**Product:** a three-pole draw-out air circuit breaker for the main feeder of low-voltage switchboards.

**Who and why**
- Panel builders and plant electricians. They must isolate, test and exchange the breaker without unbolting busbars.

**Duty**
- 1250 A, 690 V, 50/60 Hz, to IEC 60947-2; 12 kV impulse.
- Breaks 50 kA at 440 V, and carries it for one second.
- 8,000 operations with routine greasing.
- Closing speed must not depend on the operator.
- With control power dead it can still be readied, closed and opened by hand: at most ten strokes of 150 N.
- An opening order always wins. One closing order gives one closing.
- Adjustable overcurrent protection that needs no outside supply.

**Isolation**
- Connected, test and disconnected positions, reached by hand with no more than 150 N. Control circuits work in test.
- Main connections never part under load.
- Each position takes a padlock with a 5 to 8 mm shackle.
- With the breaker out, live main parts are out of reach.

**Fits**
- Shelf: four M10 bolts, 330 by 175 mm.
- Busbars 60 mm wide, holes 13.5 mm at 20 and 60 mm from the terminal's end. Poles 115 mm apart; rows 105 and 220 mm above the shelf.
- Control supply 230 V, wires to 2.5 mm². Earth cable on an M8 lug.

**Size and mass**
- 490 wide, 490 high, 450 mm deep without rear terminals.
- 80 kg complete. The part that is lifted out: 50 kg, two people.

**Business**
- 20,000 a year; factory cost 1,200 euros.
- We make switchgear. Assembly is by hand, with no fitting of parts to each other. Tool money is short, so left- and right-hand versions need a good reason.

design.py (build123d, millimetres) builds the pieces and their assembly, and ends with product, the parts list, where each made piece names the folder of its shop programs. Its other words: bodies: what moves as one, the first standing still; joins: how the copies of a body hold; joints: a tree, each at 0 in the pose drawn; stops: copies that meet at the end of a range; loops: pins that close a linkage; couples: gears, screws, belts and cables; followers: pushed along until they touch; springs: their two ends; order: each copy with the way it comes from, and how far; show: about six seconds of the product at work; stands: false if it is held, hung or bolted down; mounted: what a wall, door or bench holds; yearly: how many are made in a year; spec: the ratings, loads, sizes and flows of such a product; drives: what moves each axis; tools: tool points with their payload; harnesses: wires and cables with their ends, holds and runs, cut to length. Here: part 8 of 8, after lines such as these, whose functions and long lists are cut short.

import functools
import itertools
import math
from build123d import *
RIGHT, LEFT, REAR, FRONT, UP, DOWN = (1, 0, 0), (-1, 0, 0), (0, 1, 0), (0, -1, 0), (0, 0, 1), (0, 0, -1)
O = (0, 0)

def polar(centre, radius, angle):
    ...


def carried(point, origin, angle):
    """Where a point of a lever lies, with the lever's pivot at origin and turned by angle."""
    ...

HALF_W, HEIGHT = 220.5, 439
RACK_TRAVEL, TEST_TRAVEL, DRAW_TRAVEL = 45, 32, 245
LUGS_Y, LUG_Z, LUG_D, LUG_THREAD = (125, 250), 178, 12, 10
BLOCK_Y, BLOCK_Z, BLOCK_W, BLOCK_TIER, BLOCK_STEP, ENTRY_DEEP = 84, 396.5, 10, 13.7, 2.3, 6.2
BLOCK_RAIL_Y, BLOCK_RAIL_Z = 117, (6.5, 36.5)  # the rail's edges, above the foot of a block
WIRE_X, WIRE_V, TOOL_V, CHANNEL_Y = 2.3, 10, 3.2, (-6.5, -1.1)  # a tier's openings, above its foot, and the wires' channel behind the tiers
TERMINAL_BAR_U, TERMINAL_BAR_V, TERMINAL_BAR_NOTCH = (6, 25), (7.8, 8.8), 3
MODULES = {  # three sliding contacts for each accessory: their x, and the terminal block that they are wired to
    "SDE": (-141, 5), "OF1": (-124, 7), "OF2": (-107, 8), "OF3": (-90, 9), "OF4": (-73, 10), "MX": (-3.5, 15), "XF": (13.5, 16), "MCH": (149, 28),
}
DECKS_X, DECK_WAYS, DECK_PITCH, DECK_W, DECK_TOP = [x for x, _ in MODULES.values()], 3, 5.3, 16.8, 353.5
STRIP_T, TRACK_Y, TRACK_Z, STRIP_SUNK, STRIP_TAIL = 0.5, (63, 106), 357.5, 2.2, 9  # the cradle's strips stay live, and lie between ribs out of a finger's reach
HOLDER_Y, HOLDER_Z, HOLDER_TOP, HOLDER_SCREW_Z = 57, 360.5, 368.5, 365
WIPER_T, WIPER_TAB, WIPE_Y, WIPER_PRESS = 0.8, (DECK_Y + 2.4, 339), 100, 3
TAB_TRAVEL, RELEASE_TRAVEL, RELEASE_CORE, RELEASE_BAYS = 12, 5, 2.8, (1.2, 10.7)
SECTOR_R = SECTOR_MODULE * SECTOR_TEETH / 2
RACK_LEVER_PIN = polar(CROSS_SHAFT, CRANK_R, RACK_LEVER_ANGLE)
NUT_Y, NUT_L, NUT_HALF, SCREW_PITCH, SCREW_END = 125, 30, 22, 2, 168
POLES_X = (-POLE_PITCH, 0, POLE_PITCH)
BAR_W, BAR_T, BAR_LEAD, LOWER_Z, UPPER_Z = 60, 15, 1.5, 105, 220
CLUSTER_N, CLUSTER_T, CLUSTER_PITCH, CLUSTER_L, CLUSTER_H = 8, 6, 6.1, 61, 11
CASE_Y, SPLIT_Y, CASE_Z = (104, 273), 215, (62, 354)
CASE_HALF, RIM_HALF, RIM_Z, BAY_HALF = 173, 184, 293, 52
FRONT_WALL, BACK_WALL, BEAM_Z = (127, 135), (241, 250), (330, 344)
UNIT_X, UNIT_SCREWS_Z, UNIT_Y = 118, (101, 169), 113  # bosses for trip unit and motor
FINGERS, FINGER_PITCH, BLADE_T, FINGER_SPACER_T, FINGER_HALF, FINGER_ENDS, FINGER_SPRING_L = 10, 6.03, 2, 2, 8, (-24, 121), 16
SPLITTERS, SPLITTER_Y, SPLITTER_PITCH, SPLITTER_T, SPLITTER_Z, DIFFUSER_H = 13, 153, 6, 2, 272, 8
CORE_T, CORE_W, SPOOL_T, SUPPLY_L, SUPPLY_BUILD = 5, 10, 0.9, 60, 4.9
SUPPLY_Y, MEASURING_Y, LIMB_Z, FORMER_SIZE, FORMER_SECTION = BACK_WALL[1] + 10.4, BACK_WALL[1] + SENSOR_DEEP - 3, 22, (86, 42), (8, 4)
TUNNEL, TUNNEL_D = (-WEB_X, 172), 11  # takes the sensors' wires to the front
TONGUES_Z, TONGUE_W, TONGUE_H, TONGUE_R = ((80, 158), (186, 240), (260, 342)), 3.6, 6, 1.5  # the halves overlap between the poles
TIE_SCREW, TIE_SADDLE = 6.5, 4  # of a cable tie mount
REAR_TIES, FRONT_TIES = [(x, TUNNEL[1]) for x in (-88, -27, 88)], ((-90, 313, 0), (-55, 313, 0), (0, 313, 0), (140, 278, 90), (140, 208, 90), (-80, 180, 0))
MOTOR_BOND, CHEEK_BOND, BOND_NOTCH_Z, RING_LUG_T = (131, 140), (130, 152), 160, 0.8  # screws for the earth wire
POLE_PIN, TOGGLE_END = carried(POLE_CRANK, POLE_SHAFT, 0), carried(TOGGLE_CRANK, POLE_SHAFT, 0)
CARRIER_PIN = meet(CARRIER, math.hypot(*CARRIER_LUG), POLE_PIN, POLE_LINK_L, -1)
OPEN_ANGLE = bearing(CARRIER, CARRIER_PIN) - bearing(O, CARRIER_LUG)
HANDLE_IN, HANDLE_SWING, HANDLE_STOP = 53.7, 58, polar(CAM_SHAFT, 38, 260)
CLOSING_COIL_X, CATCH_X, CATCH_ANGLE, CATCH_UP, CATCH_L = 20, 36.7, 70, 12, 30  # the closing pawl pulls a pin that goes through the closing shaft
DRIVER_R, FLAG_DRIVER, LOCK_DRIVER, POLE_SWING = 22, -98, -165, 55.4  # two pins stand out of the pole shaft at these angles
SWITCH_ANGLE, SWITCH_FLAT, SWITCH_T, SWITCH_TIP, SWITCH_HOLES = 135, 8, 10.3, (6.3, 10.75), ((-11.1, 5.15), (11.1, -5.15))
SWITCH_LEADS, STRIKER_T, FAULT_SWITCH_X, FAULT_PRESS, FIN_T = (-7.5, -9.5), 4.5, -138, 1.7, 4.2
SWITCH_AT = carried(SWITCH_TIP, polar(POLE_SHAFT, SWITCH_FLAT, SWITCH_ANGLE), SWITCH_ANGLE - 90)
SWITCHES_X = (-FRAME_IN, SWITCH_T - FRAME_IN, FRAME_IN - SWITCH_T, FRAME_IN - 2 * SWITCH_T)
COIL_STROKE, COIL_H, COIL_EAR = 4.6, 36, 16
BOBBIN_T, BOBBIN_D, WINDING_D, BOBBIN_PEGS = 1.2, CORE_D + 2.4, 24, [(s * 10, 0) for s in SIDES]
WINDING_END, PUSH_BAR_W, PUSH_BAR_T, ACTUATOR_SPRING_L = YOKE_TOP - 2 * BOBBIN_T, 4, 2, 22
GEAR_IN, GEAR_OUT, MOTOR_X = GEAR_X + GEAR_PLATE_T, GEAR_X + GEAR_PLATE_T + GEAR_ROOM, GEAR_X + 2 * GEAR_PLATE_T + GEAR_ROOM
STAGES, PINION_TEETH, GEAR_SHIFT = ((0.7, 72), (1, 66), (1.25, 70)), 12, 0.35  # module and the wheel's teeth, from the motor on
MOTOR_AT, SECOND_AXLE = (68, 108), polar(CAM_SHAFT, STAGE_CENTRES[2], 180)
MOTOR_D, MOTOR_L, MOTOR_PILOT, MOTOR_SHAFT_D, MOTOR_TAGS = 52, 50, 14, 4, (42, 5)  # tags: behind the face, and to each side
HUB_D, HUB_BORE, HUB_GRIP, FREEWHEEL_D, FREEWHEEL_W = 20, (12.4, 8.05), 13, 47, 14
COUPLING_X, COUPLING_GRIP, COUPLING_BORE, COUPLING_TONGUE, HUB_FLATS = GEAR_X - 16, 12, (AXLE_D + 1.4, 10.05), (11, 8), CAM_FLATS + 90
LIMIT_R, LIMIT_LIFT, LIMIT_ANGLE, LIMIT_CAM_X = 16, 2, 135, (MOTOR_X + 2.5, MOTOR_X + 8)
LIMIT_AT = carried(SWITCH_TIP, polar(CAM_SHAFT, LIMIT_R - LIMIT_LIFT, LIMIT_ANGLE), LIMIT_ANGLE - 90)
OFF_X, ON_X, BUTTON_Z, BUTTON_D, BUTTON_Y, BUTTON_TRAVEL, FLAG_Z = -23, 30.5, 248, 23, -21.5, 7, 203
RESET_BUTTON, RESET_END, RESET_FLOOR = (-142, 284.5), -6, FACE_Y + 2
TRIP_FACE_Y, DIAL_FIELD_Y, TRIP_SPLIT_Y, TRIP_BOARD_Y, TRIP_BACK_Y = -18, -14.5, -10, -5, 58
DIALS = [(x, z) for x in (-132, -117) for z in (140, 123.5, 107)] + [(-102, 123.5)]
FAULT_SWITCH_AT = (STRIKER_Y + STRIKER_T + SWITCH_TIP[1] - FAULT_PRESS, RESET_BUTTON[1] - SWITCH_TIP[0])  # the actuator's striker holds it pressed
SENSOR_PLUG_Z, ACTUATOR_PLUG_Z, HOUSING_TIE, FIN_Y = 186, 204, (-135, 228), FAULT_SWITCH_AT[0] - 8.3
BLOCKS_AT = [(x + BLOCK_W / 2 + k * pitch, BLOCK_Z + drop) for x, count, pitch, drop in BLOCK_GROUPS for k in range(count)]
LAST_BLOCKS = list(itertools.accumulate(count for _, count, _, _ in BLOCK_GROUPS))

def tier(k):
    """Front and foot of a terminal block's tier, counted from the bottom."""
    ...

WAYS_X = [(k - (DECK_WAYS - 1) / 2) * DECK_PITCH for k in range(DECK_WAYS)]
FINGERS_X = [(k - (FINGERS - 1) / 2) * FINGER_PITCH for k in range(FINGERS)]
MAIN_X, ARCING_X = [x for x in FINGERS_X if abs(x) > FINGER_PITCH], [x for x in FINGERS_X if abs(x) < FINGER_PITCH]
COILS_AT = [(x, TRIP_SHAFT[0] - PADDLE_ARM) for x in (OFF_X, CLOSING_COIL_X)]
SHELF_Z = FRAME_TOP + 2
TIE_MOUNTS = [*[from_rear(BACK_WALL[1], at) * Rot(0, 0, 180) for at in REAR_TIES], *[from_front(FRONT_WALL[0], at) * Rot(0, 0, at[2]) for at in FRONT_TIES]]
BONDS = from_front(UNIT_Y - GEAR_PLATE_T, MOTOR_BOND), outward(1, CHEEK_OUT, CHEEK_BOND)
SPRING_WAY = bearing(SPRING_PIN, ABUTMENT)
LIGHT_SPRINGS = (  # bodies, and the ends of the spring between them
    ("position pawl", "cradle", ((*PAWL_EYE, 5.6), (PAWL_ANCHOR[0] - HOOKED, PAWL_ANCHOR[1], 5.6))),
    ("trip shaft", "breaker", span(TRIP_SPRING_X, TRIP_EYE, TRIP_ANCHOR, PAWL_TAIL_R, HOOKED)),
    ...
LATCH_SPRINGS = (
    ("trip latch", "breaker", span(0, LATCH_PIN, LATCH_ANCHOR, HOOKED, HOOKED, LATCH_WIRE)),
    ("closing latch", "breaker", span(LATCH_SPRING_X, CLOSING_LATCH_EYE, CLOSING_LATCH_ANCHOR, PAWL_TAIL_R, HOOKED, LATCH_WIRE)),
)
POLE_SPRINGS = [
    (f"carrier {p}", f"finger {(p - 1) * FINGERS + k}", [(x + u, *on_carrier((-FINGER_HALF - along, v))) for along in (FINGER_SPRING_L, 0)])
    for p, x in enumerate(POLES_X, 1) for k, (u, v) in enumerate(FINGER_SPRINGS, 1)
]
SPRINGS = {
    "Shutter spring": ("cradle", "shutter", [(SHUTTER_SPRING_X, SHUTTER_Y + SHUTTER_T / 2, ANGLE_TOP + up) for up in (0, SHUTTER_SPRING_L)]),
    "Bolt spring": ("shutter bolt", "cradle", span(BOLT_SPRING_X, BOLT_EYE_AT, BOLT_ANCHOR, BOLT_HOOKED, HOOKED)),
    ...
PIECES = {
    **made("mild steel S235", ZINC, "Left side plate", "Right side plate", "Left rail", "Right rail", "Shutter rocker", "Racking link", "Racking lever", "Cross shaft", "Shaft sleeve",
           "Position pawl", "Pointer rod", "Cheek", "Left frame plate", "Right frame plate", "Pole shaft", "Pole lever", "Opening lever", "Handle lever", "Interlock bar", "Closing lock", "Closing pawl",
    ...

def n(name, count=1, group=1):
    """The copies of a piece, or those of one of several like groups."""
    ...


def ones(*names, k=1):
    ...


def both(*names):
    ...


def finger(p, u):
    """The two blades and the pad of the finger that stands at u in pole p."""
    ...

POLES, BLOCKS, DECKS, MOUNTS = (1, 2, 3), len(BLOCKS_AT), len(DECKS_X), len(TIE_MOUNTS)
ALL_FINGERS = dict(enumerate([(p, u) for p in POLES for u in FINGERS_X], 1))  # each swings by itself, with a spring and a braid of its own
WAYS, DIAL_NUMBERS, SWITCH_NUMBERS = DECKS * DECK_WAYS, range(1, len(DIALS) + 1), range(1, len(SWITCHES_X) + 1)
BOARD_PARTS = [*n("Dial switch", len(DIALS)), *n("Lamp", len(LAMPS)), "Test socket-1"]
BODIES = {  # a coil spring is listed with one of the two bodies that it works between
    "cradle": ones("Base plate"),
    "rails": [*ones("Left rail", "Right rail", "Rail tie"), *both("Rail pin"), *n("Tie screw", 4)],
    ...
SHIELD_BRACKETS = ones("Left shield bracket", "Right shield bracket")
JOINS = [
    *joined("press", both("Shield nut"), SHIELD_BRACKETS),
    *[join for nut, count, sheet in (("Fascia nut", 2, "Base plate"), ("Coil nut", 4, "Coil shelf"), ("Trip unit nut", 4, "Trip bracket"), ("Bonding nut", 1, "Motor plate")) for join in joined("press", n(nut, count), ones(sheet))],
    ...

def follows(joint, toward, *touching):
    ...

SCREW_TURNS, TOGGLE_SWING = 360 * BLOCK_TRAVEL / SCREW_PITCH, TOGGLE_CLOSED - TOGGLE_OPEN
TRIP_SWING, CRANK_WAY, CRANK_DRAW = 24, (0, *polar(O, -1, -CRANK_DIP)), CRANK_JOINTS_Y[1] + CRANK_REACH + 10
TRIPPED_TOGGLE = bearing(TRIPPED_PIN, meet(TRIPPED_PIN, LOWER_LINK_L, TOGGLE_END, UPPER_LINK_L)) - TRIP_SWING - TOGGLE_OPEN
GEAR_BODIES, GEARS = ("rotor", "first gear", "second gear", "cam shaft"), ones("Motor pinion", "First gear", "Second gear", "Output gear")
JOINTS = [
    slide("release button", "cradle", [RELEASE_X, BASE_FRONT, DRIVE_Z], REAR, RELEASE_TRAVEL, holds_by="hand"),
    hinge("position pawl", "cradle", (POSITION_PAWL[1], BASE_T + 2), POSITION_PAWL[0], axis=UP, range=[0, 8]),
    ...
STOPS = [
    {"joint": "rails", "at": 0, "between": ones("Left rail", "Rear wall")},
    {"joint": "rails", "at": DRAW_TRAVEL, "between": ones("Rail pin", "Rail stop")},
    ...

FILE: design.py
LOOPS = [
    {"between": ["racking links", "cross shaft"], "at": [0, *RACK_LEVER_PIN], "axis": RIGHT},
    {"between": ["upper link", "pole shaft"], "at": [0, *TOGGLE_END], "axis": RIGHT},
    *[{"between": [f"pole link {p}", f"carrier {p}"], "at": [x, *CARRIER_PIN], "axis": RIGHT} for p, x in zip(POLES, POLES_X)],
]
FOLLOWERS = [
    follows("position pawl", -1, "Position pawl-1", "Release button-1"),
    {"joint": "pointer", "between": ones("Pointer rod", "Notch plate"), "pushed": True},
    *[follows(f"rocker {k}", -1, *ones("Rocker pin", "Cheek", k=k)) for k in (1, 2)],
    follows("shutter", 1, "Shutter-1", "Shutter rocker-1"),
    follows("shutter bolt", -1, "Shutter bolt-1", "Rear case-1"),
    follows("drive lever", -1, "Cam roller-1", "Charging cam-1"),
    follows("spring guide", -1, "Spring guide-1", "Spring bar-1"),
    follows("holding pawl", 1, "Pawl-1", "Holding wheel-1"),
    follows("driving pawl", 1, "Pawl-2", "Ratchet wheel-1"),
    *[follows(f"finger {k}", -1, finger(p, u)[2], f"Fixed contact-{p}" if u in MAIN_X else f"Horn contact-{p}") for k, (p, u) in ALL_FINGERS.items()],
    follows("interlock bar", -1, "Interlock bar-1", "Interlock cam-1"),
    follows("trip shaft", -1, "Trip bar-1", "Off button-1", "Coil plunger-1", "Push bar-1", "Interlock bar-1"),
    follows("closing paddle", -1, "Closing paddle-1", "On button-1", "Coil plunger-2"),
    follows("closing lock", 1, "Closing lock-1", "Lock driver-1"),
    follows("closing pawl", -1, "Closing pawl-1", "Closing lock-1", "Lift pin-1"),
    follows("trip latch", -1, "Latch roller-1", "Hook-1"),
    follows("closing latch", -1, "Closing latch-1", "Timing cam-1"),
    follows("closing shaft", -1, "Catch pin-1", "Closing pawl-1"),
    follows("contact flag", 1, "Contact flag-1", "Flag driver-1"),
    follows("spring flag", 1, "Spring flag-1", "Timing cam-2"),
    *[follows(f"switch {k}", -1, f"Switch plunger-{k}", "Pole shaft-1") for k in SWITCH_NUMBERS],
    follows("limit switch", -1, "Limit switch plunger-1", "Limit cam-1"),
    follows("fault switch", 1, "Fault switch plunger-1", "Push bar-1"),
]
SPRUNG = [
    *zip(ones(*SPRINGS), SPRINGS.values()), *zip(n("Light spring", len(LIGHT_SPRINGS)), LIGHT_SPRINGS), *zip(both("Latch spring"), LATCH_SPRINGS),
    *zip(n("Finger spring", len(POLE_SPRINGS)), POLE_SPRINGS),
]
SHOW = [
    {"move": {"on button": BUTTON_TRAVEL, "closing plunger": COIL_STROKE}, "seconds": 0.3},
    {"move": {"hook": 0, "toggle": TOGGLE_SWING, "cam shaft": 18}, "seconds": 0.4},
    {"move": {"cam shaft": 50}, "seconds": 0.15},
    {"move": {"on button": 0}, "seconds": 0.15},
    {"move": {"handle": HANDLE_SWING, "cam shaft": 50 + HANDLE_SWING}, "seconds": 0.6},
    {"move": {"handle": 0}, "seconds": 0.4},
    {"move": {"cam shaft": 360}, "seconds": 0.7, "steady": True},
    {"move": {"closing plunger": 0, "actuator plunger": COIL_STROKE}, "seconds": 0.2},
    {"move": {"hook": TRIP_SWING, "toggle": TRIPPED_TOGGLE}, "seconds": 0.3},
    {"move": {"hook": 0, "toggle": 0}, "seconds": 0.2},
    {"move": {"actuator plunger": 0, "off button": BUTTON_TRAVEL, "shunt plunger": COIL_STROKE}, "seconds": 0.2},
    {"move": {"off button": 0, "shunt plunger": 0, "release button": RELEASE_TRAVEL}, "seconds": 0.2},
    {"move": {"racking screw": SCREW_TURNS}, "seconds": 1.1},
    {"move": {"rails": DRAW_TRAVEL}, "seconds": 1.5},
]


# ---------------------------------------------------------------- order of assembly


def put(copies, *moves, **more):
    """One step; the moves (way, distance, way, distance, ...) lead from the place outward."""
    step = {"put": [copies] if isinstance(copies, str) else copies, **more}
    if len(moves) > 2:
        return {**step, "path": [[u * distance for u in way] for way, distance in zip(moves[::2], moves[1::2])]}
    return {**step, **dict(zip(("from", "travel"), moves))}


def each(copies, *moves):
    return [put(copy, *moves) for copy in copies]


def from_sides(copies, distance, *moves):
    """The left half of the copies from the left and the rest from the right; from inside if the distance is negative."""
    half, ways = len(copies) // 2, (LEFT, RIGHT) if distance > 0 else (RIGHT, LEFT)
    return [put(share, way, abs(distance), *moves) for share, way in zip((copies[:half], copies[half:]), ways)]


def built(name, steps, *moves, **more):
    return [{"group": name, "steps": steps}, put(f"@{name}", *moves, **more)]


def pole_steps(p):
    toward, fingers = (0, *polar(O, 1, OPEN_ANGLE)), []
    for k, u in enumerate(FINGERS_X, (p - 1) * FINGERS + 1):
        *blades, pad_ = finger(p, u)
        fingers += built(f"finger {k}", [put(pad_), *each(blades, FRONT, 60), put(ones("Braid", "Braid end", k=k), RIGHT, 20)], FRONT, 100)
    carrier_ = [put(f"Carrier-{p}"), put(n("Finger spring", FINGERS, p), toward, 60)]
    cheeks = [step for k, way, inner in ((2 * p - 1, LEFT, RIGHT), (2 * p, RIGHT, LEFT)) for step in built(f"carrier cheek {k}", [put(f"Carrier cheek-{k}"), put(f"Carrier pivot-{k}", inner, 20)], way, 30)]
    return [
        *built(f"fixed contact {p}", [put(f"Conductor-{2 * p}"), put(f"Heel block-{2 * p}", UP, 30), *each(ones("Fixed contact", "Arc horn", "Horn contact", k=p), FRONT, 30)], FRONT, 100),
        *built(f"moving contact {p}", [
            put(f"Conductor-{2 * p - 1}"), put(f"Heel block-{2 * p - 1}", DOWN, 30), *fingers,
            put(n("Finger spacer", FINGERS + 1, p), toward, 30), put(f"Finger pin-{p}", RIGHT, 100), *from_sides(n("Finger shim", 2, p), 20),
            *built(f"carrier {p}", carrier_, FRONT, 120),
            *cheeks, put(n("Carrier dowel", 2, p), RIGHT, 100), put(f"Pole link-{p}", FRONT, 80), put(f"Carrier pin-{p}", RIGHT, 100), *from_sides(n("Carrier bush", 2, p), 20),
        ], FRONT, 200),
    ]


def limb_steps(k, way):
    spool = built(f"supply coil {k}", [put(f"Supply spool-{k}"), put(f"Supply winding-{k}", in_place="wound")], way, 80)
    return built(f"limb {k}", [put(f"Sensor core-{k}"), *spool], FRONT, 40)


def sensor_steps(p):
    return built(f"sensor {p}", [
        put(f"Sensor housing-{p}"),
        *built(f"measuring coil {p}", [put(f"Sensor former-{p}"), put(f"Measuring winding-{p}", in_place="wound")], FRONT, 40),
        *limb_steps(2 * p - 1, RIGHT), *limb_steps(2 * p, LEFT), put(f"Sensor lid-{p}", FRONT, 40),
    ], REAR, 60)


def chute_steps(p):
    return built(f"chute {p}", [
        put(f"Chute housing-{p}"), put([*n("Splitter", SPLITTERS, p), f"Arc runner-{p}"], UP, 110), *each(ones("Chute diffuser", "Chute filter", "Chute lid", k=p), UP, 30), put(n("Lid screw", 4, p), UP, 30),
    ], UP, 110)


def block_steps(k):
    end_plate = [f"End plate-{group}" for group, last in enumerate(LAST_BLOCKS, 1) if last == k]
    tiers = [step for j in range(3 * k - 2, 3 * k + 1) for step in built(f"tier {j}", [put(f"Terminal bar-{j}"), put(f"Terminal clamp-{j}", FRONT, 30)], RIGHT, 15)]
    return built(f"block {k}", [put(f"Terminal block-{k}"), *tiers, *each(end_plate, RIGHT, 15)], FRONT, 80)


SPRING_AXIS = (0, *polar(O, 1, SPRING_WAY))
MECHANISM_STEPS = [
    put("Left frame plate-1"), put("Pin boss-1", RIGHT, 30),
    put(ones("Cam bush", "Spring anchor", "Short anchor", "Flag anchor"), LEFT, 60),
    put(both("Frame spacer"), RIGHT, 100), put(both("Spacer screw"), LEFT, 50),
    *each([*ones("Contact flag", "Closing latch", "Flag pin"), "Light spring-7"], RIGHT, 100),
    *[put(ones("Switch body", "Switch plunger", k=k), RIGHT, 100) for k in (1, 2)], put(n("Switch screw", 2), RIGHT, 100),
    put("Trip bar-1", RIGHT, 200),
    *built("drive train", [
        put("Hook-1"), put("Kicker pin-1", RIGHT, 30), put("Lower link-1", LEFT, 30), put(both("Joint pin"), LEFT, 30), put("Upper link-1", RIGHT, 30), put("Lower link-2", RIGHT, 30), put("Reset pin-1", RIGHT, 30),
        put("Lever shaft-1", RIGHT, 100), *from_sides(both("Inner sleeve"), 60),
        *built("left drive lever", [put("Drive lever-1"), *each(ones("Cam roller", "Roller pin"), LEFT, 30), put(both("Drive pin"), RIGHT, 40)], LEFT, 80),
        *built("closing spring", [put("Spring guide-1"), *each(["Spring seat-1", "Closing spring-1", "Spring seat-2"], SPRING_AXIS, 130)], RIGHT, 100),
        *built("right drive lever", [put("Drive lever-2"), *each(ones("Cam roller", "Roller pin", k=2), RIGHT, 30)], RIGHT, 60),
        *from_sides(both("Outer sleeve"), 60),
        *built("cam shaft", [put("Cam shaft-1"), *[step for name in ("Charging cam", "Cam spacer", "Timing cam", "Cam shim") for step in from_sides(both(name), 100)]], REAR, 130),
        *built("trip latch", [
            put("Trip latch-1"), put(ones("Latch axle", "Latch pin"), RIGHT, 30), *each(["Latch roller-1", "Trip latch-2"], RIGHT, 30), put("Latch shaft-1", LEFT, 80), *from_sides(both("Latch sleeve"), 90),
        ], FRONT, 60),
    ], RIGHT, 200),
    put("Lever clip-1", FRONT, 80), put(both("Spring bar"), RIGHT, 100),
    put("Latch spring-2", RIGHT, 150), put("Reset spring-1", UP, 5, REAR, 130),
    *built("right frame plate", [
        put("Right frame plate-1"), put("Pin boss-2", RIGHT, 30), put([*ones("Cam bush", "Spring anchor", k=2), *ones("Latch anchor", "Pawl anchor", "Catch stop"), *both("Catch anchor")], RIGHT, 80),
        *each(["Handle stop-1", "Spring flag-1", "Flag pin-2", "Closing lock-1", "Pivot pin-3"], LEFT, 60),
        *[put(ones("Switch body", "Switch plunger", k=k), LEFT, 60) for k in (3, 4)], put(n("Switch screw", 2, 2), LEFT, 60),
    ], RIGHT, 120),
    put(n("Spacer screw", 3, 2)[:2], RIGHT, 80), put(["Lever clip-2", *both("Latch clip")], FRONT, 80),
    put("Latch spring-1", UP, 80),
    *built("pole shaft", [
        put("Pole shaft-1"), *each(["Pole lever-3", "Opening lever-1", "Pole lever-2", "Pole lever-1"], LEFT, 200), *each(n("Pole lever", 3, 2), RIGHT, 200),
        put("Opening pin-1", RIGHT, 30, FRONT, 40), put("Flag driver-1", (0, *polar(O, 1, FLAG_DRIVER)), 40), put("Lock driver-1", (0, *polar(O, 1, LOCK_DRIVER)), 40),
    ], REAR, 90),
    put("Frame spacer-3", REAR, 40), *from_sides(n("Spacer screw", 6)[2::3], 30, REAR, 40),
    put("Link pin-4", RIGHT, 20, REAR, 90), put("Link clip-4", REAR, 90),
    put("Catch shim-1", UP, 40), put("Closing shaft-1", RIGHT, 230), put("Half-shaft clip-3", UP, 40), put("Catch pin-1", (0, *polar(O, 1, CATCH_ANGLE)), 50), put("Light spring-3", LEFT, 22, UP, 60),
    put("Closing paddle-1", UP, 60), put("Trip shaft-1", RIGHT, 230), put("Lift pin-1", FRONT, 100),
    put(both("Paddle pin"), (0, 1, 1), 60), put(n("Half-shaft clip", 2), UP, 40),
    put("Closing pawl-1", UP, 15, REAR, 8, UP, 60), put("Pawl pin-1", LEFT, 20, UP, 30), put(["Light spring-2", "Light spring-6"], UP, 40),
    put("Interlock bar-1", LEFT, 8, DOWN, 220), put(both("Interlock pin"), LEFT, 140),
    *built("buttons", [put("Button guide-1"), put(ones("Off button", "On button"), FRONT, 70), put(both("Button clip"), UP, 30)], FRONT, 80),
    *from_sides(n("Button guide screw", 4), 20, FRONT, 40),
    *built("coil shelf", [put("Coil shelf-1"), put(n("Coil nut", 4), DOWN, 30), *[put(ones("Release coil", "Coil plunger", k=k), UP, 70) for k in (1, 2)], put(n("Coil screw", 4), UP, 50)], UP, 40),
    *from_sides(n("Shelf screw", 4), 20, FRONT, 60),
    *[step for copies in (ones("Left earth strap", "Right earth strap"), both("Strap washer"), both("Strap screw")) for step in from_sides(copies, 40)],
]
CHARGING_DRIVE_STEPS = [
    put("Gear plate-1"), put([*ones("First axle", "Second axle", "Hub bush"), *n("Gear pillar", 3)], RIGHT, 40), put(n("Pillar screw", 3), LEFT, 20),
    *built("output gear", [put("Output hub-1"), *each(ones("Freewheel", "Slip ring", "Output gear"), LEFT, 30)], RIGHT, 40), *each(ones("Second gear", "First gear", "Gear guard"), RIGHT, 40),
    *built("motor", [put("Motor plate-1"), put("Bonding nut-1", REAR, 20), put(ones("Motor", "Motor shaft"), RIGHT, 30), put(["Hub bush-2", "Motor pinion-1", *both("Motor screw")], LEFT, 20)], RIGHT, 30),
    put(n("Pillar screw", 3, 2), RIGHT, 70), put("Limit cam-1", RIGHT, 10, UP, 70), put(ones("Limit switch", "Limit switch plunger"), RIGHT, 60), put(both("Limit switch screw"), RIGHT, 60),
]
ACTUATOR_STEPS = [
    put("Push bar-1"), *each(ones("Actuator washer", "Actuator spring", "Actuator yoke", "Armature"), REAR, 60),
    *built("actuator coil", [put("Actuator bobbin-1"), put("Actuator winding-1", in_place="wound")], REAR, 40),
    *each(ones("Pole piece", "Actuator magnet", "Actuator base"), REAR, 20),
]
TRIP_UNIT_STEPS = [
    put("Trip housing-1"),
    *built("trip board", [put("Trip board-1"), *[put(ones("Dial switch", "Dial", k=k), FRONT, 30) for k in DIAL_NUMBERS], put(BOARD_PARTS[len(DIALS):], FRONT, 30)], FRONT, 30),
    *built("trip face", [put("Trip face-1"), put(ones("Test key", "Test button"), REAR, 20), put("Dial lid-1", FRONT, 20), *from_sides(both("Lid pin"), 20)], FRONT, 30),
    put("Board screw-1", REAR, 80), *each(ones("Rating plug", "Plug screw", "Plug cap"), FRONT, 40),
    put(ones("Fault switch", "Fault switch plunger"), LEFT, 20), put(both("Fault switch screw"), LEFT, 30), put(both("Fault switch nut"), RIGHT, 20),
]
BONDING = ("Bonding washer", "Bonding screw")
OVER_FINS = (FRONT, TONGUE_H + 0.2, DOWN, 2, (0, *polar(O, -1, 29)), 12.5, (0, *polar(O, -1, 37)), 12.5)  # the front half is threaded over the pole links from below
BREAKER_STEPS = [
    put("Rear case-1"),
    *[step for p in POLES for step in pole_steps(p)], put(n("Heel screw", 12), REAR, 80),
    *built("front case", [put("Front case-1"), put(n("Buffer", 6), REAR, 100)], *OVER_FINS, FRONT, 100), put(n("Case screw", 8), REAR, 120),
    *[step for copies in (n("Tie mount", MOUNTS), n("Mount screw", MOUNTS)) for step in (put(copies[:len(REAR_TIES)], REAR, 60), put(copies[len(REAR_TIES):], FRONT, 60))],
    *[step for p in POLES for step in sensor_steps(p)], put([*n("Sensor screw", 6), "Wire cover-1"], REAR, 50), put(n("Wire cover screw", 6), REAR, 50),
    *[step for p in POLES for step in chute_steps(p)], put(n("Chute screw", 6), UP, 30),
    *[step for k, way in ((1, LEFT), (2, RIGHT)) for step in built(f"cheek {k}", [put(f"Cheek-{k}"), put([*n("Lug", 2, k), *ones("Carrying grip", "Rack", k=k)], way, 30), put(n("Rack screw", 3, k), way, 30)], way, 40)],
    *from_sides(n("Cheek screw", 12), 40),
    *built("trip actuator", ACTUATOR_STEPS, FRONT, 50), put(n("Unit screw", 2, 3), FRONT, 150),
    *built("mechanism", MECHANISM_STEPS, FRONT, 100), put(n("Frame screw", 4), FRONT, 70, UP, 5, FRONT, 110),
    *from_sides(n("Strap washer", 2, 2), 30), *from_sides(n("Strap screw", 2, 2), 30),
    put("Bearing cap-2", FRONT, 40, LEFT, 40, DOWN, 5, FRONT, 100), put(["Bearing cap-1", *n("Bearing cap", 2, 2)], FRONT, 140), put(n("Cap screw", 8), FRONT, 50, DOWN, 14, FRONT, 100),
    put(n("Link pin", 3)[::2], RIGHT, 20, FRONT, 150), put("Link pin-2", RIGHT, 70, FRONT, 150), put(n("Link clip", 3), FRONT, 150),
    put("Holding wheel-1", RIGHT, 57, FRONT, 150), *each(["Pawl-1", "Pivot pin-1", "Light spring-4"], RIGHT, 55, FRONT, 150),
    *each(ones("Ratchet shim", "Ratchet wheel"), RIGHT, 57, FRONT, 150),
    *built("handle", [
        put("Handle lever-1"), *each(["Pawl-2", "Pivot pin-2", "Pawl anchor-2", "Light spring-5"], LEFT, 30), *each(ones("Handle bush", "Return pin", "Charging handle"), RIGHT, 40), put(both("Handle screw"), RIGHT, 40),
    ], RIGHT, 55, FRONT, 150),
    put("Handle clip-1", DOWN, 90), put("Return spring-1", RIGHT, 50, FRONT, 150),
    put("Opening spring-1", DOWN, 20, FRONT, 130),
    put("Coupling-1", RIGHT, COUPLING_GRIP + 1, FRONT, 150),
    *built("charging drive", CHARGING_DRIVE_STEPS, RIGHT, HUB_GRIP + 1, FRONT, 150),
    put("Reset button-1", FRONT, 30),
    *built("trip bracket", [put("Trip bracket-1"), put(n("Trip unit nut", 4), REAR, 20)], FRONT, 150), put(n("Unit screw", 4), FRONT, 160),
    *built("trip unit", TRIP_UNIT_STEPS, RIGHT, 1, DOWN, 34, FRONT, 100), put(n("Trip unit screw", 4), FRONT, 100),
    *[step for k in range(1, DECKS + 1) for step in built(f"deck {k}", [put(f"Contact deck-{k}"), put(n("Wiper", DECK_WAYS, k), UP, 20)], UP, 40)], put(n("Deck screw", DECKS), FRONT, 150),
    *each(ones(*BONDING), FRONT, 150), *each(ones(*BONDING, k=2), RIGHT, 30), *from_sides(both("Earth shoe"), 30), *from_sides(n("Shoe screw", 4), 30),
    *built("front cover", [put("Front cover-1"), put(both("Flag pane"), REAR, 140)], FRONT, 150), put([*n("Cover screw", 5), *ones("Counter blank", "Nameplate")], FRONT, 160),
    *built("rails", [
        put("Rail tie-1"), *from_sides(ones("Left rail", "Right rail"), 30), *from_sides(n("Tie screw", 4), -20, UP, 150), *from_sides(both("Rail pin"), 30),
    ], REAR, RACK_TRAVEL, DOWN, 160),
]
REAR_WALL_STEPS = [
    put("Rear wall-1"),
    *[step for k in range(1, 7) for step in built(f"terminal {k}", [put(f"Rear terminal-{k}"), put(f"Terminal heel-{k}", UP, 30)], REAR, 140)],
    put(n("Terminal screw", 12), FRONT, 90), put(n("Cluster finger", 12 * CLUSTER_N)[::2], FRONT, 70), put(n("Cluster finger", 12 * CLUSTER_N)[1::2], FRONT, 70),
    put(n("Cluster spring", 24)[1::2], FRONT, 70), put(n("Cluster spring", 24)[::2], FRONT, 70),
    *each(ones("Shutter screen", "Shutter"), FRONT, 20), put(n("Shutter bush", 4), FRONT, 20), put(n("Shutter screw", 4), FRONT, 30),
]
TERMINAL_RAIL_STEPS = [
    put("Terminal rail-1"),
    *[step for k in range(1, DECKS + 1) for step in built(f"strips {k}", [put(f"Strip holder-{k}"), put(n("Contact strip", DECK_WAYS, k), DOWN, 20)], FRONT, 80)], put(n("Holder screw", DECKS), REAR, 80),
    *[step for k in range(1, BLOCKS + 1) for step in block_steps(k)],
]
ORDER = [
    put("Base plate-1"), *each([*ones("Interlock cam", "Thrust plate", "Bolt post"), *both("Shaft bearer", "Angle bracket")], UP, 40),
    put("Release button-1", REAR, 50, UP, 60), put(["Front bush-1", *both("Fascia nut")], REAR, 20, UP, 60), put("Rear bush-1", FRONT, 20, UP, 60), put("Position pawl-1", UP, 8, LEFT, 70, UP, 60),
    *built("block", [put("Travelling block-1"), put("Notch plate-1", DOWN, 40), put(n("Notch screw", 4), DOWN, 30), *from_sides(both("Block pin"), 90)], UP, 60),
    put("Racking screw-1", FRONT, 180), put("Screw dog-1", LEFT, 70, UP, 60), *each(ones("Thrust washer", "Thrust nut"), REAR, 20, UP, 60),
    *each(ones("Pawl washer", "Position pivot", "Position anchor", "Tab guide", "Light spring", "Padlock tab"), UP, 60), put("Tab keeper-1", LEFT, 20, UP, 60),
    put("Pointer bush-1", FRONT, 30), put("Pointer rod-1", REAR, 40, UP, 60), put("Pointer-1", FRONT, 30),
    *built("cross shaft", [put("Cross shaft-1"), *[step for name in ("Racking lever", "Racking sector", "Shaft sleeve") for step in from_sides(both(name), 200)]], UP, 100),
    *built("left side", [put("Left side plate-1"), *each(["Earth spring-1", n("Earth screw", 2)], RIGHT, 30)], LEFT, 60),
    *built("right side", [put("Right side plate-1"), *each(["Earth spring-2", n("Earth screw", 2, 2)], LEFT, 30)], RIGHT, 60),
    *from_sides(n("Base screw", 8), -20, UP, 400), put("Earth bolt-1", RIGHT, 40), put("Earth nut-1", LEFT, 20, UP, 400),
    *from_sides(both("Racking link"), 6, FRONT, 20, UP, 400), put("Racking pin-1", RIGHT, 60, FRONT, 30, UP, 400),
    put("Shutter bolt-1", UP, 400), put("Bolt pivot-1", LEFT, 15, UP, 400), put("Bolt anchor-1", UP, 12, RIGHT, 20, UP, 400), put("Bolt spring-1", RIGHT, 20, REAR, 50, UP, 400),
    *[step for k, way in enumerate((UP, DOWN) * 2, 1) for step in built(f"guide {k}", [put(f"Rail guide-{k}"), put(f"Rail liner-{k}", way, 20)], FRONT, 360)], *from_sides(n("Guide screw", 12), -40, UP, 400),
    *[step for k, way in ((1, RIGHT), (2, LEFT)) for step in built(f"rocker {k}", [put(f"Shutter rocker-{k}"), put(f"Rocker pin-{k}", way, 30)], UP, 200)],
    *from_sides(both("Rocker pivot"), -20, UP, 200), *from_sides(both("Hand grip"), -30, UP, 120), *from_sides(n("Grip screw", 4), -30, UP, 120),
    *built("rear wall", REAR_WALL_STEPS, REAR, 120), put(n("Wall screw", 6), REAR, 100), put("Shutter spring-1", FRONT, 20, UP, 400),
    *built("terminal rail", TERMINAL_RAIL_STEPS, UP, 40),
    *[step for k, bracket in enumerate(SHIELD_BRACKETS, 1) for step in built(f"shield bracket {k}", [put(bracket), put(f"Shield nut-{k}", REAR, 20)], FRONT, 180)], *from_sides(n("Bracket screw", 4), -20, UP, 100),
    put("Arc hood-1", UP, 140), *from_sides(n("Hood screw", 4), 30),
    put("Fascia-1", FRONT, 60), put([*both("Fascia screw"), "Lock blank-1"], FRONT, 60), put(both("Blank screw"), FRONT, 30),
    *built("crank", [
        put("Crank spindle-1"), put("Crank grip-1", CRANK_WAY, 80), put("Crank arm-2", RIGHT, 30), *each(["Crank shank-1", "Crank arm-1"], LEFT, 30), put(both("Crank rivet"), RIGHT, 30),
    ], CRANK_WAY, CRANK_DRAW),
    *built("breaker on its rails", BREAKER_STEPS, FRONT, 400), *from_sides(both("Rail stop"), 40),
    put("Terminal shield-1", FRONT, 130), put(both("Shield screw"), FRONT, 60),
]


# ---------------------------------------------------------------- wiring

CIRCUITS = {  # for each module: net and colour of its three ways, and amps without end
    "SDE": ((("81", "black"), ("82", "grey"), ("84", "white")), 5),
    **{f"OF{k}": (((f"{k}1", "black"), (f"{k}2", "grey"), (f"{k}4", "white")), 6) for k in SWITCH_NUMBERS},
    "MX": ((("C1", "blue"), ("C3", "grey"), ("C2", "red")), 0.9),
    "XF": ((("A1", "blue"), ("A3", "grey"), ("A2", "red")), 0.9),
    "MCH": ((("B1", "blue"), ("B3", "grey"), ("B2", "red")), 0.8),
}
CONTROL_WIRE, SENSOR_WIRE, EARTH_WIRE = "AWG20 PTFE", "AWG24 PTFE", "AWG18 PTFE"


def wire_end(copy, by, at, out, **more):
    return {"on": copy, "by": by, "at": at, "out": out, **more}


def tied(k, bundle):
    """A cable tie on that mount, round a bundle of that diameter."""
    saddle = Plane(TIE_MOUNTS[k - 1]).offset(TIE_SADDLE + bundle / 2)
    return {"tie": f"Tie mount-{k}", "at": tuple(saddle.origin), "along": tuple(saddle.x_dir)}

def cradle_link(deck, module, way):
    """From the back of a terminal's bar down its block's channel to a contact strip; it is soldered before the next block closes the side."""
    (x, block), (circuit, amps) = MODULES[module], CIRCUITS[module]
    (block_x, block_z), (front, foot), (net, colour) = BLOCKS_AT[block - 1], tier(way), circuit[way]
    lane, channel = block_x + 2.4 * (way - 1), BLOCK_RAIL_Y + sum(CHANNEL_Y) / 2
    length = round(math.hypot(block_z - HOLDER_Z - 4, lane - x - WAYS_X[way]) + foot + 15 - way * BLOCK_STEP / 2)
    return {
        "name": f"Link {net}", "after": f"@block {block}",
        "ends": {
            "clamp": wire_end(n("Terminal bar", 3, block)[way], "solder", (lane, BLOCK_RAIL_Y + front + TERMINAL_BAR_U[1], block_z + foot + sum(TERMINAL_BAR_V) / 2), REAR),
            "strip": wire_end(n("Contact strip", DECK_WAYS, deck)[way], "solder", (x + WAYS_X[way], TRACK_Y[1], TRACK_Z + STRIP_TAIL), UP),
        },
        "runs": [["clamp", length, *[(lane, channel, block_z + tier(k)[1]) for k in range(way, -1, -1)], "strip"]],
        "wires": [[net, "clamp.1", "strip.1", f"{CONTROL_WIRE} {colour}", amps]],
    }


def sensor_link(p, x):
    """Takes both ends of the lower supply coil round the bar to the upper one."""
    face, side = SUPPLY_Y - CORE_T / 2 - 3, SUPPLY_L / 2 + 1
    return {
        "name": f"Sensor link {p}", "after": f"@limb {2 * p}",
        "ends": {name: wire_end(f"Supply winding-{k}", "solder", (x + side, face, LOWER_Z + s * LIMB_Z), RIGHT) for name, k, s in (("lower", 2 * p - 1, -1), ("upper", 2 * p, 1))},
        "runs": [["lower", 60, (x + side + 9, face, LOWER_Z), "upper"]],
        "wires": [[f"S{p}{net}", f"lower.{k}", f"upper.{k}", f"{SENSOR_WIRE} {colour}", 1] for k, net, colour in ((1, "M", "white"), (2, "B", "black"))],
    }


def deck_tabs(module, ways=(1, 2, 3)):
    deck, tab = list(MODULES).index(module) + 1, (MODULES[module][0], *WIPER_TAB)
    return wire_end(n("Wiper", DECK_WAYS, deck)[1], "spade 2.8", tab, DOWN, row=RIGHT, pins={str(way): (tab[0] + WAYS_X[way - 1], *tab[1:]) for way in ways})


def accessory_harness(name, leads, holds, runs, ways=(1, 2, 3)):
    """The leads that accessories come with are cut to length and pushed onto the tabs of their contact decks."""
    ends, wires = dict(leads), []
    for module in leads:
        circuit, amps = CIRCUITS[module]
        ends[f"{module} deck"] = deck_tabs(module, ways)
        wires += [[circuit[way - 1][0], f"{module}.{k}", f"{module} deck.{way}", f"{CONTROL_WIRE} {circuit[way - 1][1]}", amps] for k, way in enumerate(ways, 1)]
    return {"name": name, "after": "Deck screw-1", "ends": ends, "holds": holds, "runs": runs, "wires": wires}


def switch_leads(copy, x, at, angle):
    return wire_end(copy, "lead", (x + SWITCH_T / 2, *carried(SWITCH_LEADS, at, angle)), (0, *polar(O, 1, angle - 90)))


def ring_lug(copy, screw, out):
    return wire_end(copy, "ring M4", tuple(screw.position), out, row=tuple(Plane(screw).z_dir))


def coil_leads(k):
    x, y = COILS_AT[k - 1]
    return wire_end(f"Release coil-{k}", "lead", (x, y + 13, SHELF_Z + 12), REAR)


HARNESSES = [
    *[cradle_link(deck, module, way) for deck, module in enumerate(MODULES, 1) for way in range(DECK_WAYS)],
    *[sensor_link(p, x) for p, x in zip(POLES, POLES_X)],
    accessory_harness(
        "Auxiliary switches",
        {f"OF{k}": switch_leads(f"Switch body-{k}", x, SWITCH_AT, SWITCH_ANGLE + 90) for k, x in enumerate(SWITCHES_X, 1)},
        {"left": tied(4, 4.5), "middle": tied(5, 6), "right": tied(6, 4.5)},
        [
            ["OF1", 85, (-33, 90, 290), (-36, 112, 310), "middle"], ["OF2", 90, (-24, 90, 290), (-30, 113, 311), "middle"],
            ["OF3", 90, (34, 90, 290), (25, 115, 312), "right"], ["OF4", 85, (24, 90, 290), (19, 113, 310), "right"],
            ["right", 58, "middle", 37, "left"],
            ["left", 95, (-120, 105, 312), (-124, 72, 314), "OF1 deck"], ["left", 85, (-107, 105, 312), (-107, 72, 314), "OF2 deck"],
            ["middle", 95, (-85, 103, 312), (-90, 72, 314), "OF3 deck"], ["middle", 85, (-73, 105, 312), (-73, 72, 314), "OF4 deck"],
        ],
    ),
    accessory_harness(  # the switch is let go by a trip, so its break contact, lead 2, gives the alarm on 84
        "Fault switch", {"SDE": switch_leads("Fault switch-1", FAULT_SWITCH_X, FAULT_SWITCH_AT, 90)}, {}, [["SDE", 75, (-133, 52, 283), (-136, 55, 308), "SDE deck"]], ways=(1, 3, 2),
    ),
    accessory_harness("Shunt release", {"MX": coil_leads(1)}, {}, [["MX", 75, (-10, 50, 308), "MX deck"]], ways=(1, 3)),
    accessory_harness("Closing release", {"XF": coil_leads(2)}, {}, [["XF", 70, (15, 50, 306), "XF deck"]], ways=(1, 3)),
    {
        "name": "Motor", "after": "Deck screw-1",
        "ends": {
            "motor": wire_end("Motor-1", "solder", (MOTOR_X + MOTOR_TAGS[0], *polar(MOTOR_AT, MOTOR_D / 2 + 4, 90)), UP, row=REAR, pitch=2 * MOTOR_TAGS[1]),
            "limit": switch_leads("Limit switch-1", MOTOR_X, LIMIT_AT, LIMIT_ANGLE + 90),
            "deck": deck_tabs("MCH"),
        },
        "holds": {"upper": tied(7, 3), "lower": tied(8, 3), "fork": {"at": (142, 98, 192), "along": REAR}},
        "runs": [
            ["motor", 82, (155, 68, 175), "fork"], ["limit", 75, (126, 56, 198), (138, 70, 198), "fork"],
            ["fork", 36, "lower", 75, "upper", 95, (143, 110, 302), (149, 72, 312), "deck"],
        ],
        "wires": [[net, start, end, f"{CONTROL_WIRE} {colour}", CIRCUITS["MCH"][1]] for net, start, end, colour in (
            ("B2", "deck.3", "limit.1", "red"), ("RUN", "limit.3", "motor.1", "white"), ("B1", "motor.2", "deck.1", "blue"), ("B3", "limit.2", "deck.2", "grey"),
        )],
    },
    {
        "name": "Sensors", "after": f"Mount screw-{MOUNTS}",  # threaded from the front by its bare ends, then soldered to the sensors as they go in
        "ends": {
            "board": {"board": "Trip board-1", "ref": "J1", "after": "Trip unit screw-1"},
            **{f"supply {p}": wire_end(f"Supply winding-{2 * p}", "solder", (x - 2, SUPPLY_Y, LOWER_Z + LIMB_Z + CORE_W / 2 + SPOOL_T + SUPPLY_BUILD), UP) for p, x in zip(POLES, POLES_X)},
            **{f"measuring {p}": wire_end(f"Measuring winding-{p}", "solder", (x + 2.5, MEASURING_Y - 1.3, LOWER_Z + FORMER_SIZE[1] / 2 + 1), UP) for p, x in zip(POLES, POLES_X)},
        },
        "holds": {
            **{f"tie {p}": tied(p, 3.5) for p in POLES},
            "tunnel": {"at": (TUNNEL[0], BACK_WALL[0], TUNNEL[1]), "along": FRONT},
            "exit": tied(MOUNTS, 5),
            "bracket": {"tie": "Trip bracket-1", "at": (16 - UNIT_X, 85, UNIT_SCREWS_Z[1] + 10), "along": FRONT, "after": "Trip unit screw-1"},
        },
        "runs": [
            *[[f"{winding} {p}", length, (x, y, 155), f"tie {p}"] for p, x in zip(POLES, POLES_X) for winding, length, y in (("supply", 70, SUPPLY_Y - 2), ("measuring", 84, MEASURING_Y - 7))],
            ["tie 3", 120, "tie 2", 41, "tunnel"], ["tie 1", 41, "tunnel"],
            {"via": ["tunnel", 144, (TUNNEL[0], FRONT_WALL[0], TUNNEL[1]), "exit", 50, "bracket"], "cover": "sleeve"},
            {"via": ["bracket", 120, (-86, 60, 183), (-66, 14, SENSOR_PLUG_Z), "board"], "cover": "sleeve"},
        ],
        "wires": [
            *[[f"S{p}{end}", f"supply {p}.{k}", f"board.{2 * p - 2 + k}", f"{SENSOR_WIRE} {colour}", 1] for p in POLES for k, end, colour in ((1, "A", "red"), (2, "B", "black"))],
            *[[net, f"measuring {p}.{k}", f"board.{2 * p + 4 + k}", f"{SENSOR_WIRE} {colour}", 0.001] for p in POLES for k, net, colour in ((1, f"M{p}", "white"), (2, "VREF", "blue"))],
        ],
    },
    {
        "name": "Actuator", "after": "Trip unit screw-1",
        "ends": {"coil": wire_end("Actuator winding-1", "solder", (RESET_BUTTON[0] + WINDING_D / 2, UNIT_Y - WINDING_END + 4, RESET_BUTTON[1]), RIGHT), "board": {"board": "Trip board-1", "ref": "J2"}},
        "holds": {"housing": {"tie": "Trip housing-1", "at": (HOUSING_TIE[0], TRIP_BACK_Y + 1.2, HOUSING_TIE[1]), "along": DOWN}},
        "runs": [["coil", 82, (-125, 78, 270), "housing", 145, (-125, 62, 200), (-95, 63, 197), (-88, 45, 197), (-79, 8, 200), "board"]],
        "wires": [["+13V", "coil.1", "board.1", f"{SENSOR_WIRE} red", 0.5], ["COIL", "coil.2", "board.2", f"{SENSOR_WIRE} black", 0.5]],
    },
    {
        "name": "Earth", "after": "Unit screw-4",
        "ends": {
            "motor": ring_lug("Motor plate-1", BONDS[0], UP),
            "cheek": ring_lug("Cheek-2", BONDS[1], (0, *polar(O, 1, 160))),
        },
        "runs": [["motor", 84, (142, 105, 170), (CASE_HALF - 3, CASE_Y[0] + 2, BOND_NOTCH_Z), (180, 108, BOND_NOTCH_Z), "cheek"]],
        "wires": [["PE", "motor.1", "cheek.1", f"{EARTH_WIRE} green-yellow"]],
    },
]

# Electrics
# Main circuit: 690 V, 1250 A, from the upper rear terminals through clusters, conductors, contacts and braids to the lower ones.
# Control supply: 230 V, 2 A, fused in the switchboard, to the terminal blocks, and on through links, contact strips and wipers, one deck for each accessory:
#   charging motor MCH, 180 W, through the limit switch, which then signals 'charged' on B3; shunt release MX and closing release XF, 200 VA each and then 4.5 VA for as long as the order stands; auxiliary switches OF1 to OF4, 6 A; fault switch SDE, 5 A.
# Trip unit: 13 V, 0.1 A, from the three sensors' supply windings; inputs from the measuring windings; it pulses the 12 V trip actuator.
# Earth: the M8 bolt on the right side plate; from before the test position on, five copper fingers on each side plate wipe a shoe that is screwed to the lugs of the breaker's cheek.
#   A copper strap bonds the mechanism's frame to each cheek, and a wire the motor plate to the right one. The path carries 30 kA for 0.4 s.
product = {
    "name": "Three-pole draw-out air circuit breaker",
    "yearly": 20000,
    "pieces": PIECES,
    "bodies": BODIES,
    "joins": JOINS,
    "joints": JOINTS,
    "stops": STOPS,
    "loops": LOOPS,
    "couples": [
        {"follows": "block", "drive": "racking screw", "ratio": SCREW_PITCH / 360, "between": ones("Travelling block", "Racking screw")},
        {"follows": "breaker", "drive": "cross shaft", "ratio": math.radians(SECTOR_R), "between": ones("Rack", "Racking sector")},
        *[{"follows": GEAR_BODIES[k], "drive": GEAR_BODIES[k + 1], "ratio": -STAGES[k][1] / PINION_TEETH, "between": GEARS[k:k + 2]} for k in (2, 1, 0)],
    ],
    "followers": FOLLOWERS,
    "springs": [{"copy": copy, "from": [a, ends[0]], "to": [b, ends[1]]} for copy, (a, b, ends) in SPRUNG],
    "drives": [
        {"joint": "cam shaft", "by": ones("Motor", "Motor shaft"), "rated": 20, "peak": 25, "speed": 90},  # the slip ring passes no more
        *[{"joint": name, "by": ones("Release coil", "Coil plunger", k=k), "rated": 20, "peak": 35, "speed": 400} for k, name in enumerate(("shunt plunger", "closing plunger"), 1)],
        {"joint": "actuator plunger", "by": ones("Actuator yoke", "Armature"), "rated": 36, "peak": 52, "speed": 600},
    ],
    "tools": [{"on": "Left rail-1", "at": [0, sum(LUGS_Y) / 2, LUG_Z], "payload_kg": 0}],  # the rails carry only the breaker
    "harnesses": HARNESSES,
    "order": ORDER,
    "show": SHOW,
    "stands": False,
    "mounted": ["Base plate-1"],
    "spec": {
        "size": [2 * HALF_W, None, HEIGHT],
        "grams": 70000,
        "mates": [[copy, "bar end 60"] for copy in n("Rear terminal", 6)],
        "swap": {"pull": FRONT, "grip": "Left rail-1", "release": "release button", "live": False, "tools": True},
        "volts": 690, "amps": 1250, "hz": 50, "ka": 50, "bil_kv": 12, "watts_lost": 230, "cooling": "AN", "ip": "IP40",
        "work": [{"drive": "racking screw", "by": "hand", "out": "breaker", "travel": RACK_TRAVEL, "newtons": 1000}],
        "loads": [{"joint": "handle", "newtons": 120}],
    },
}
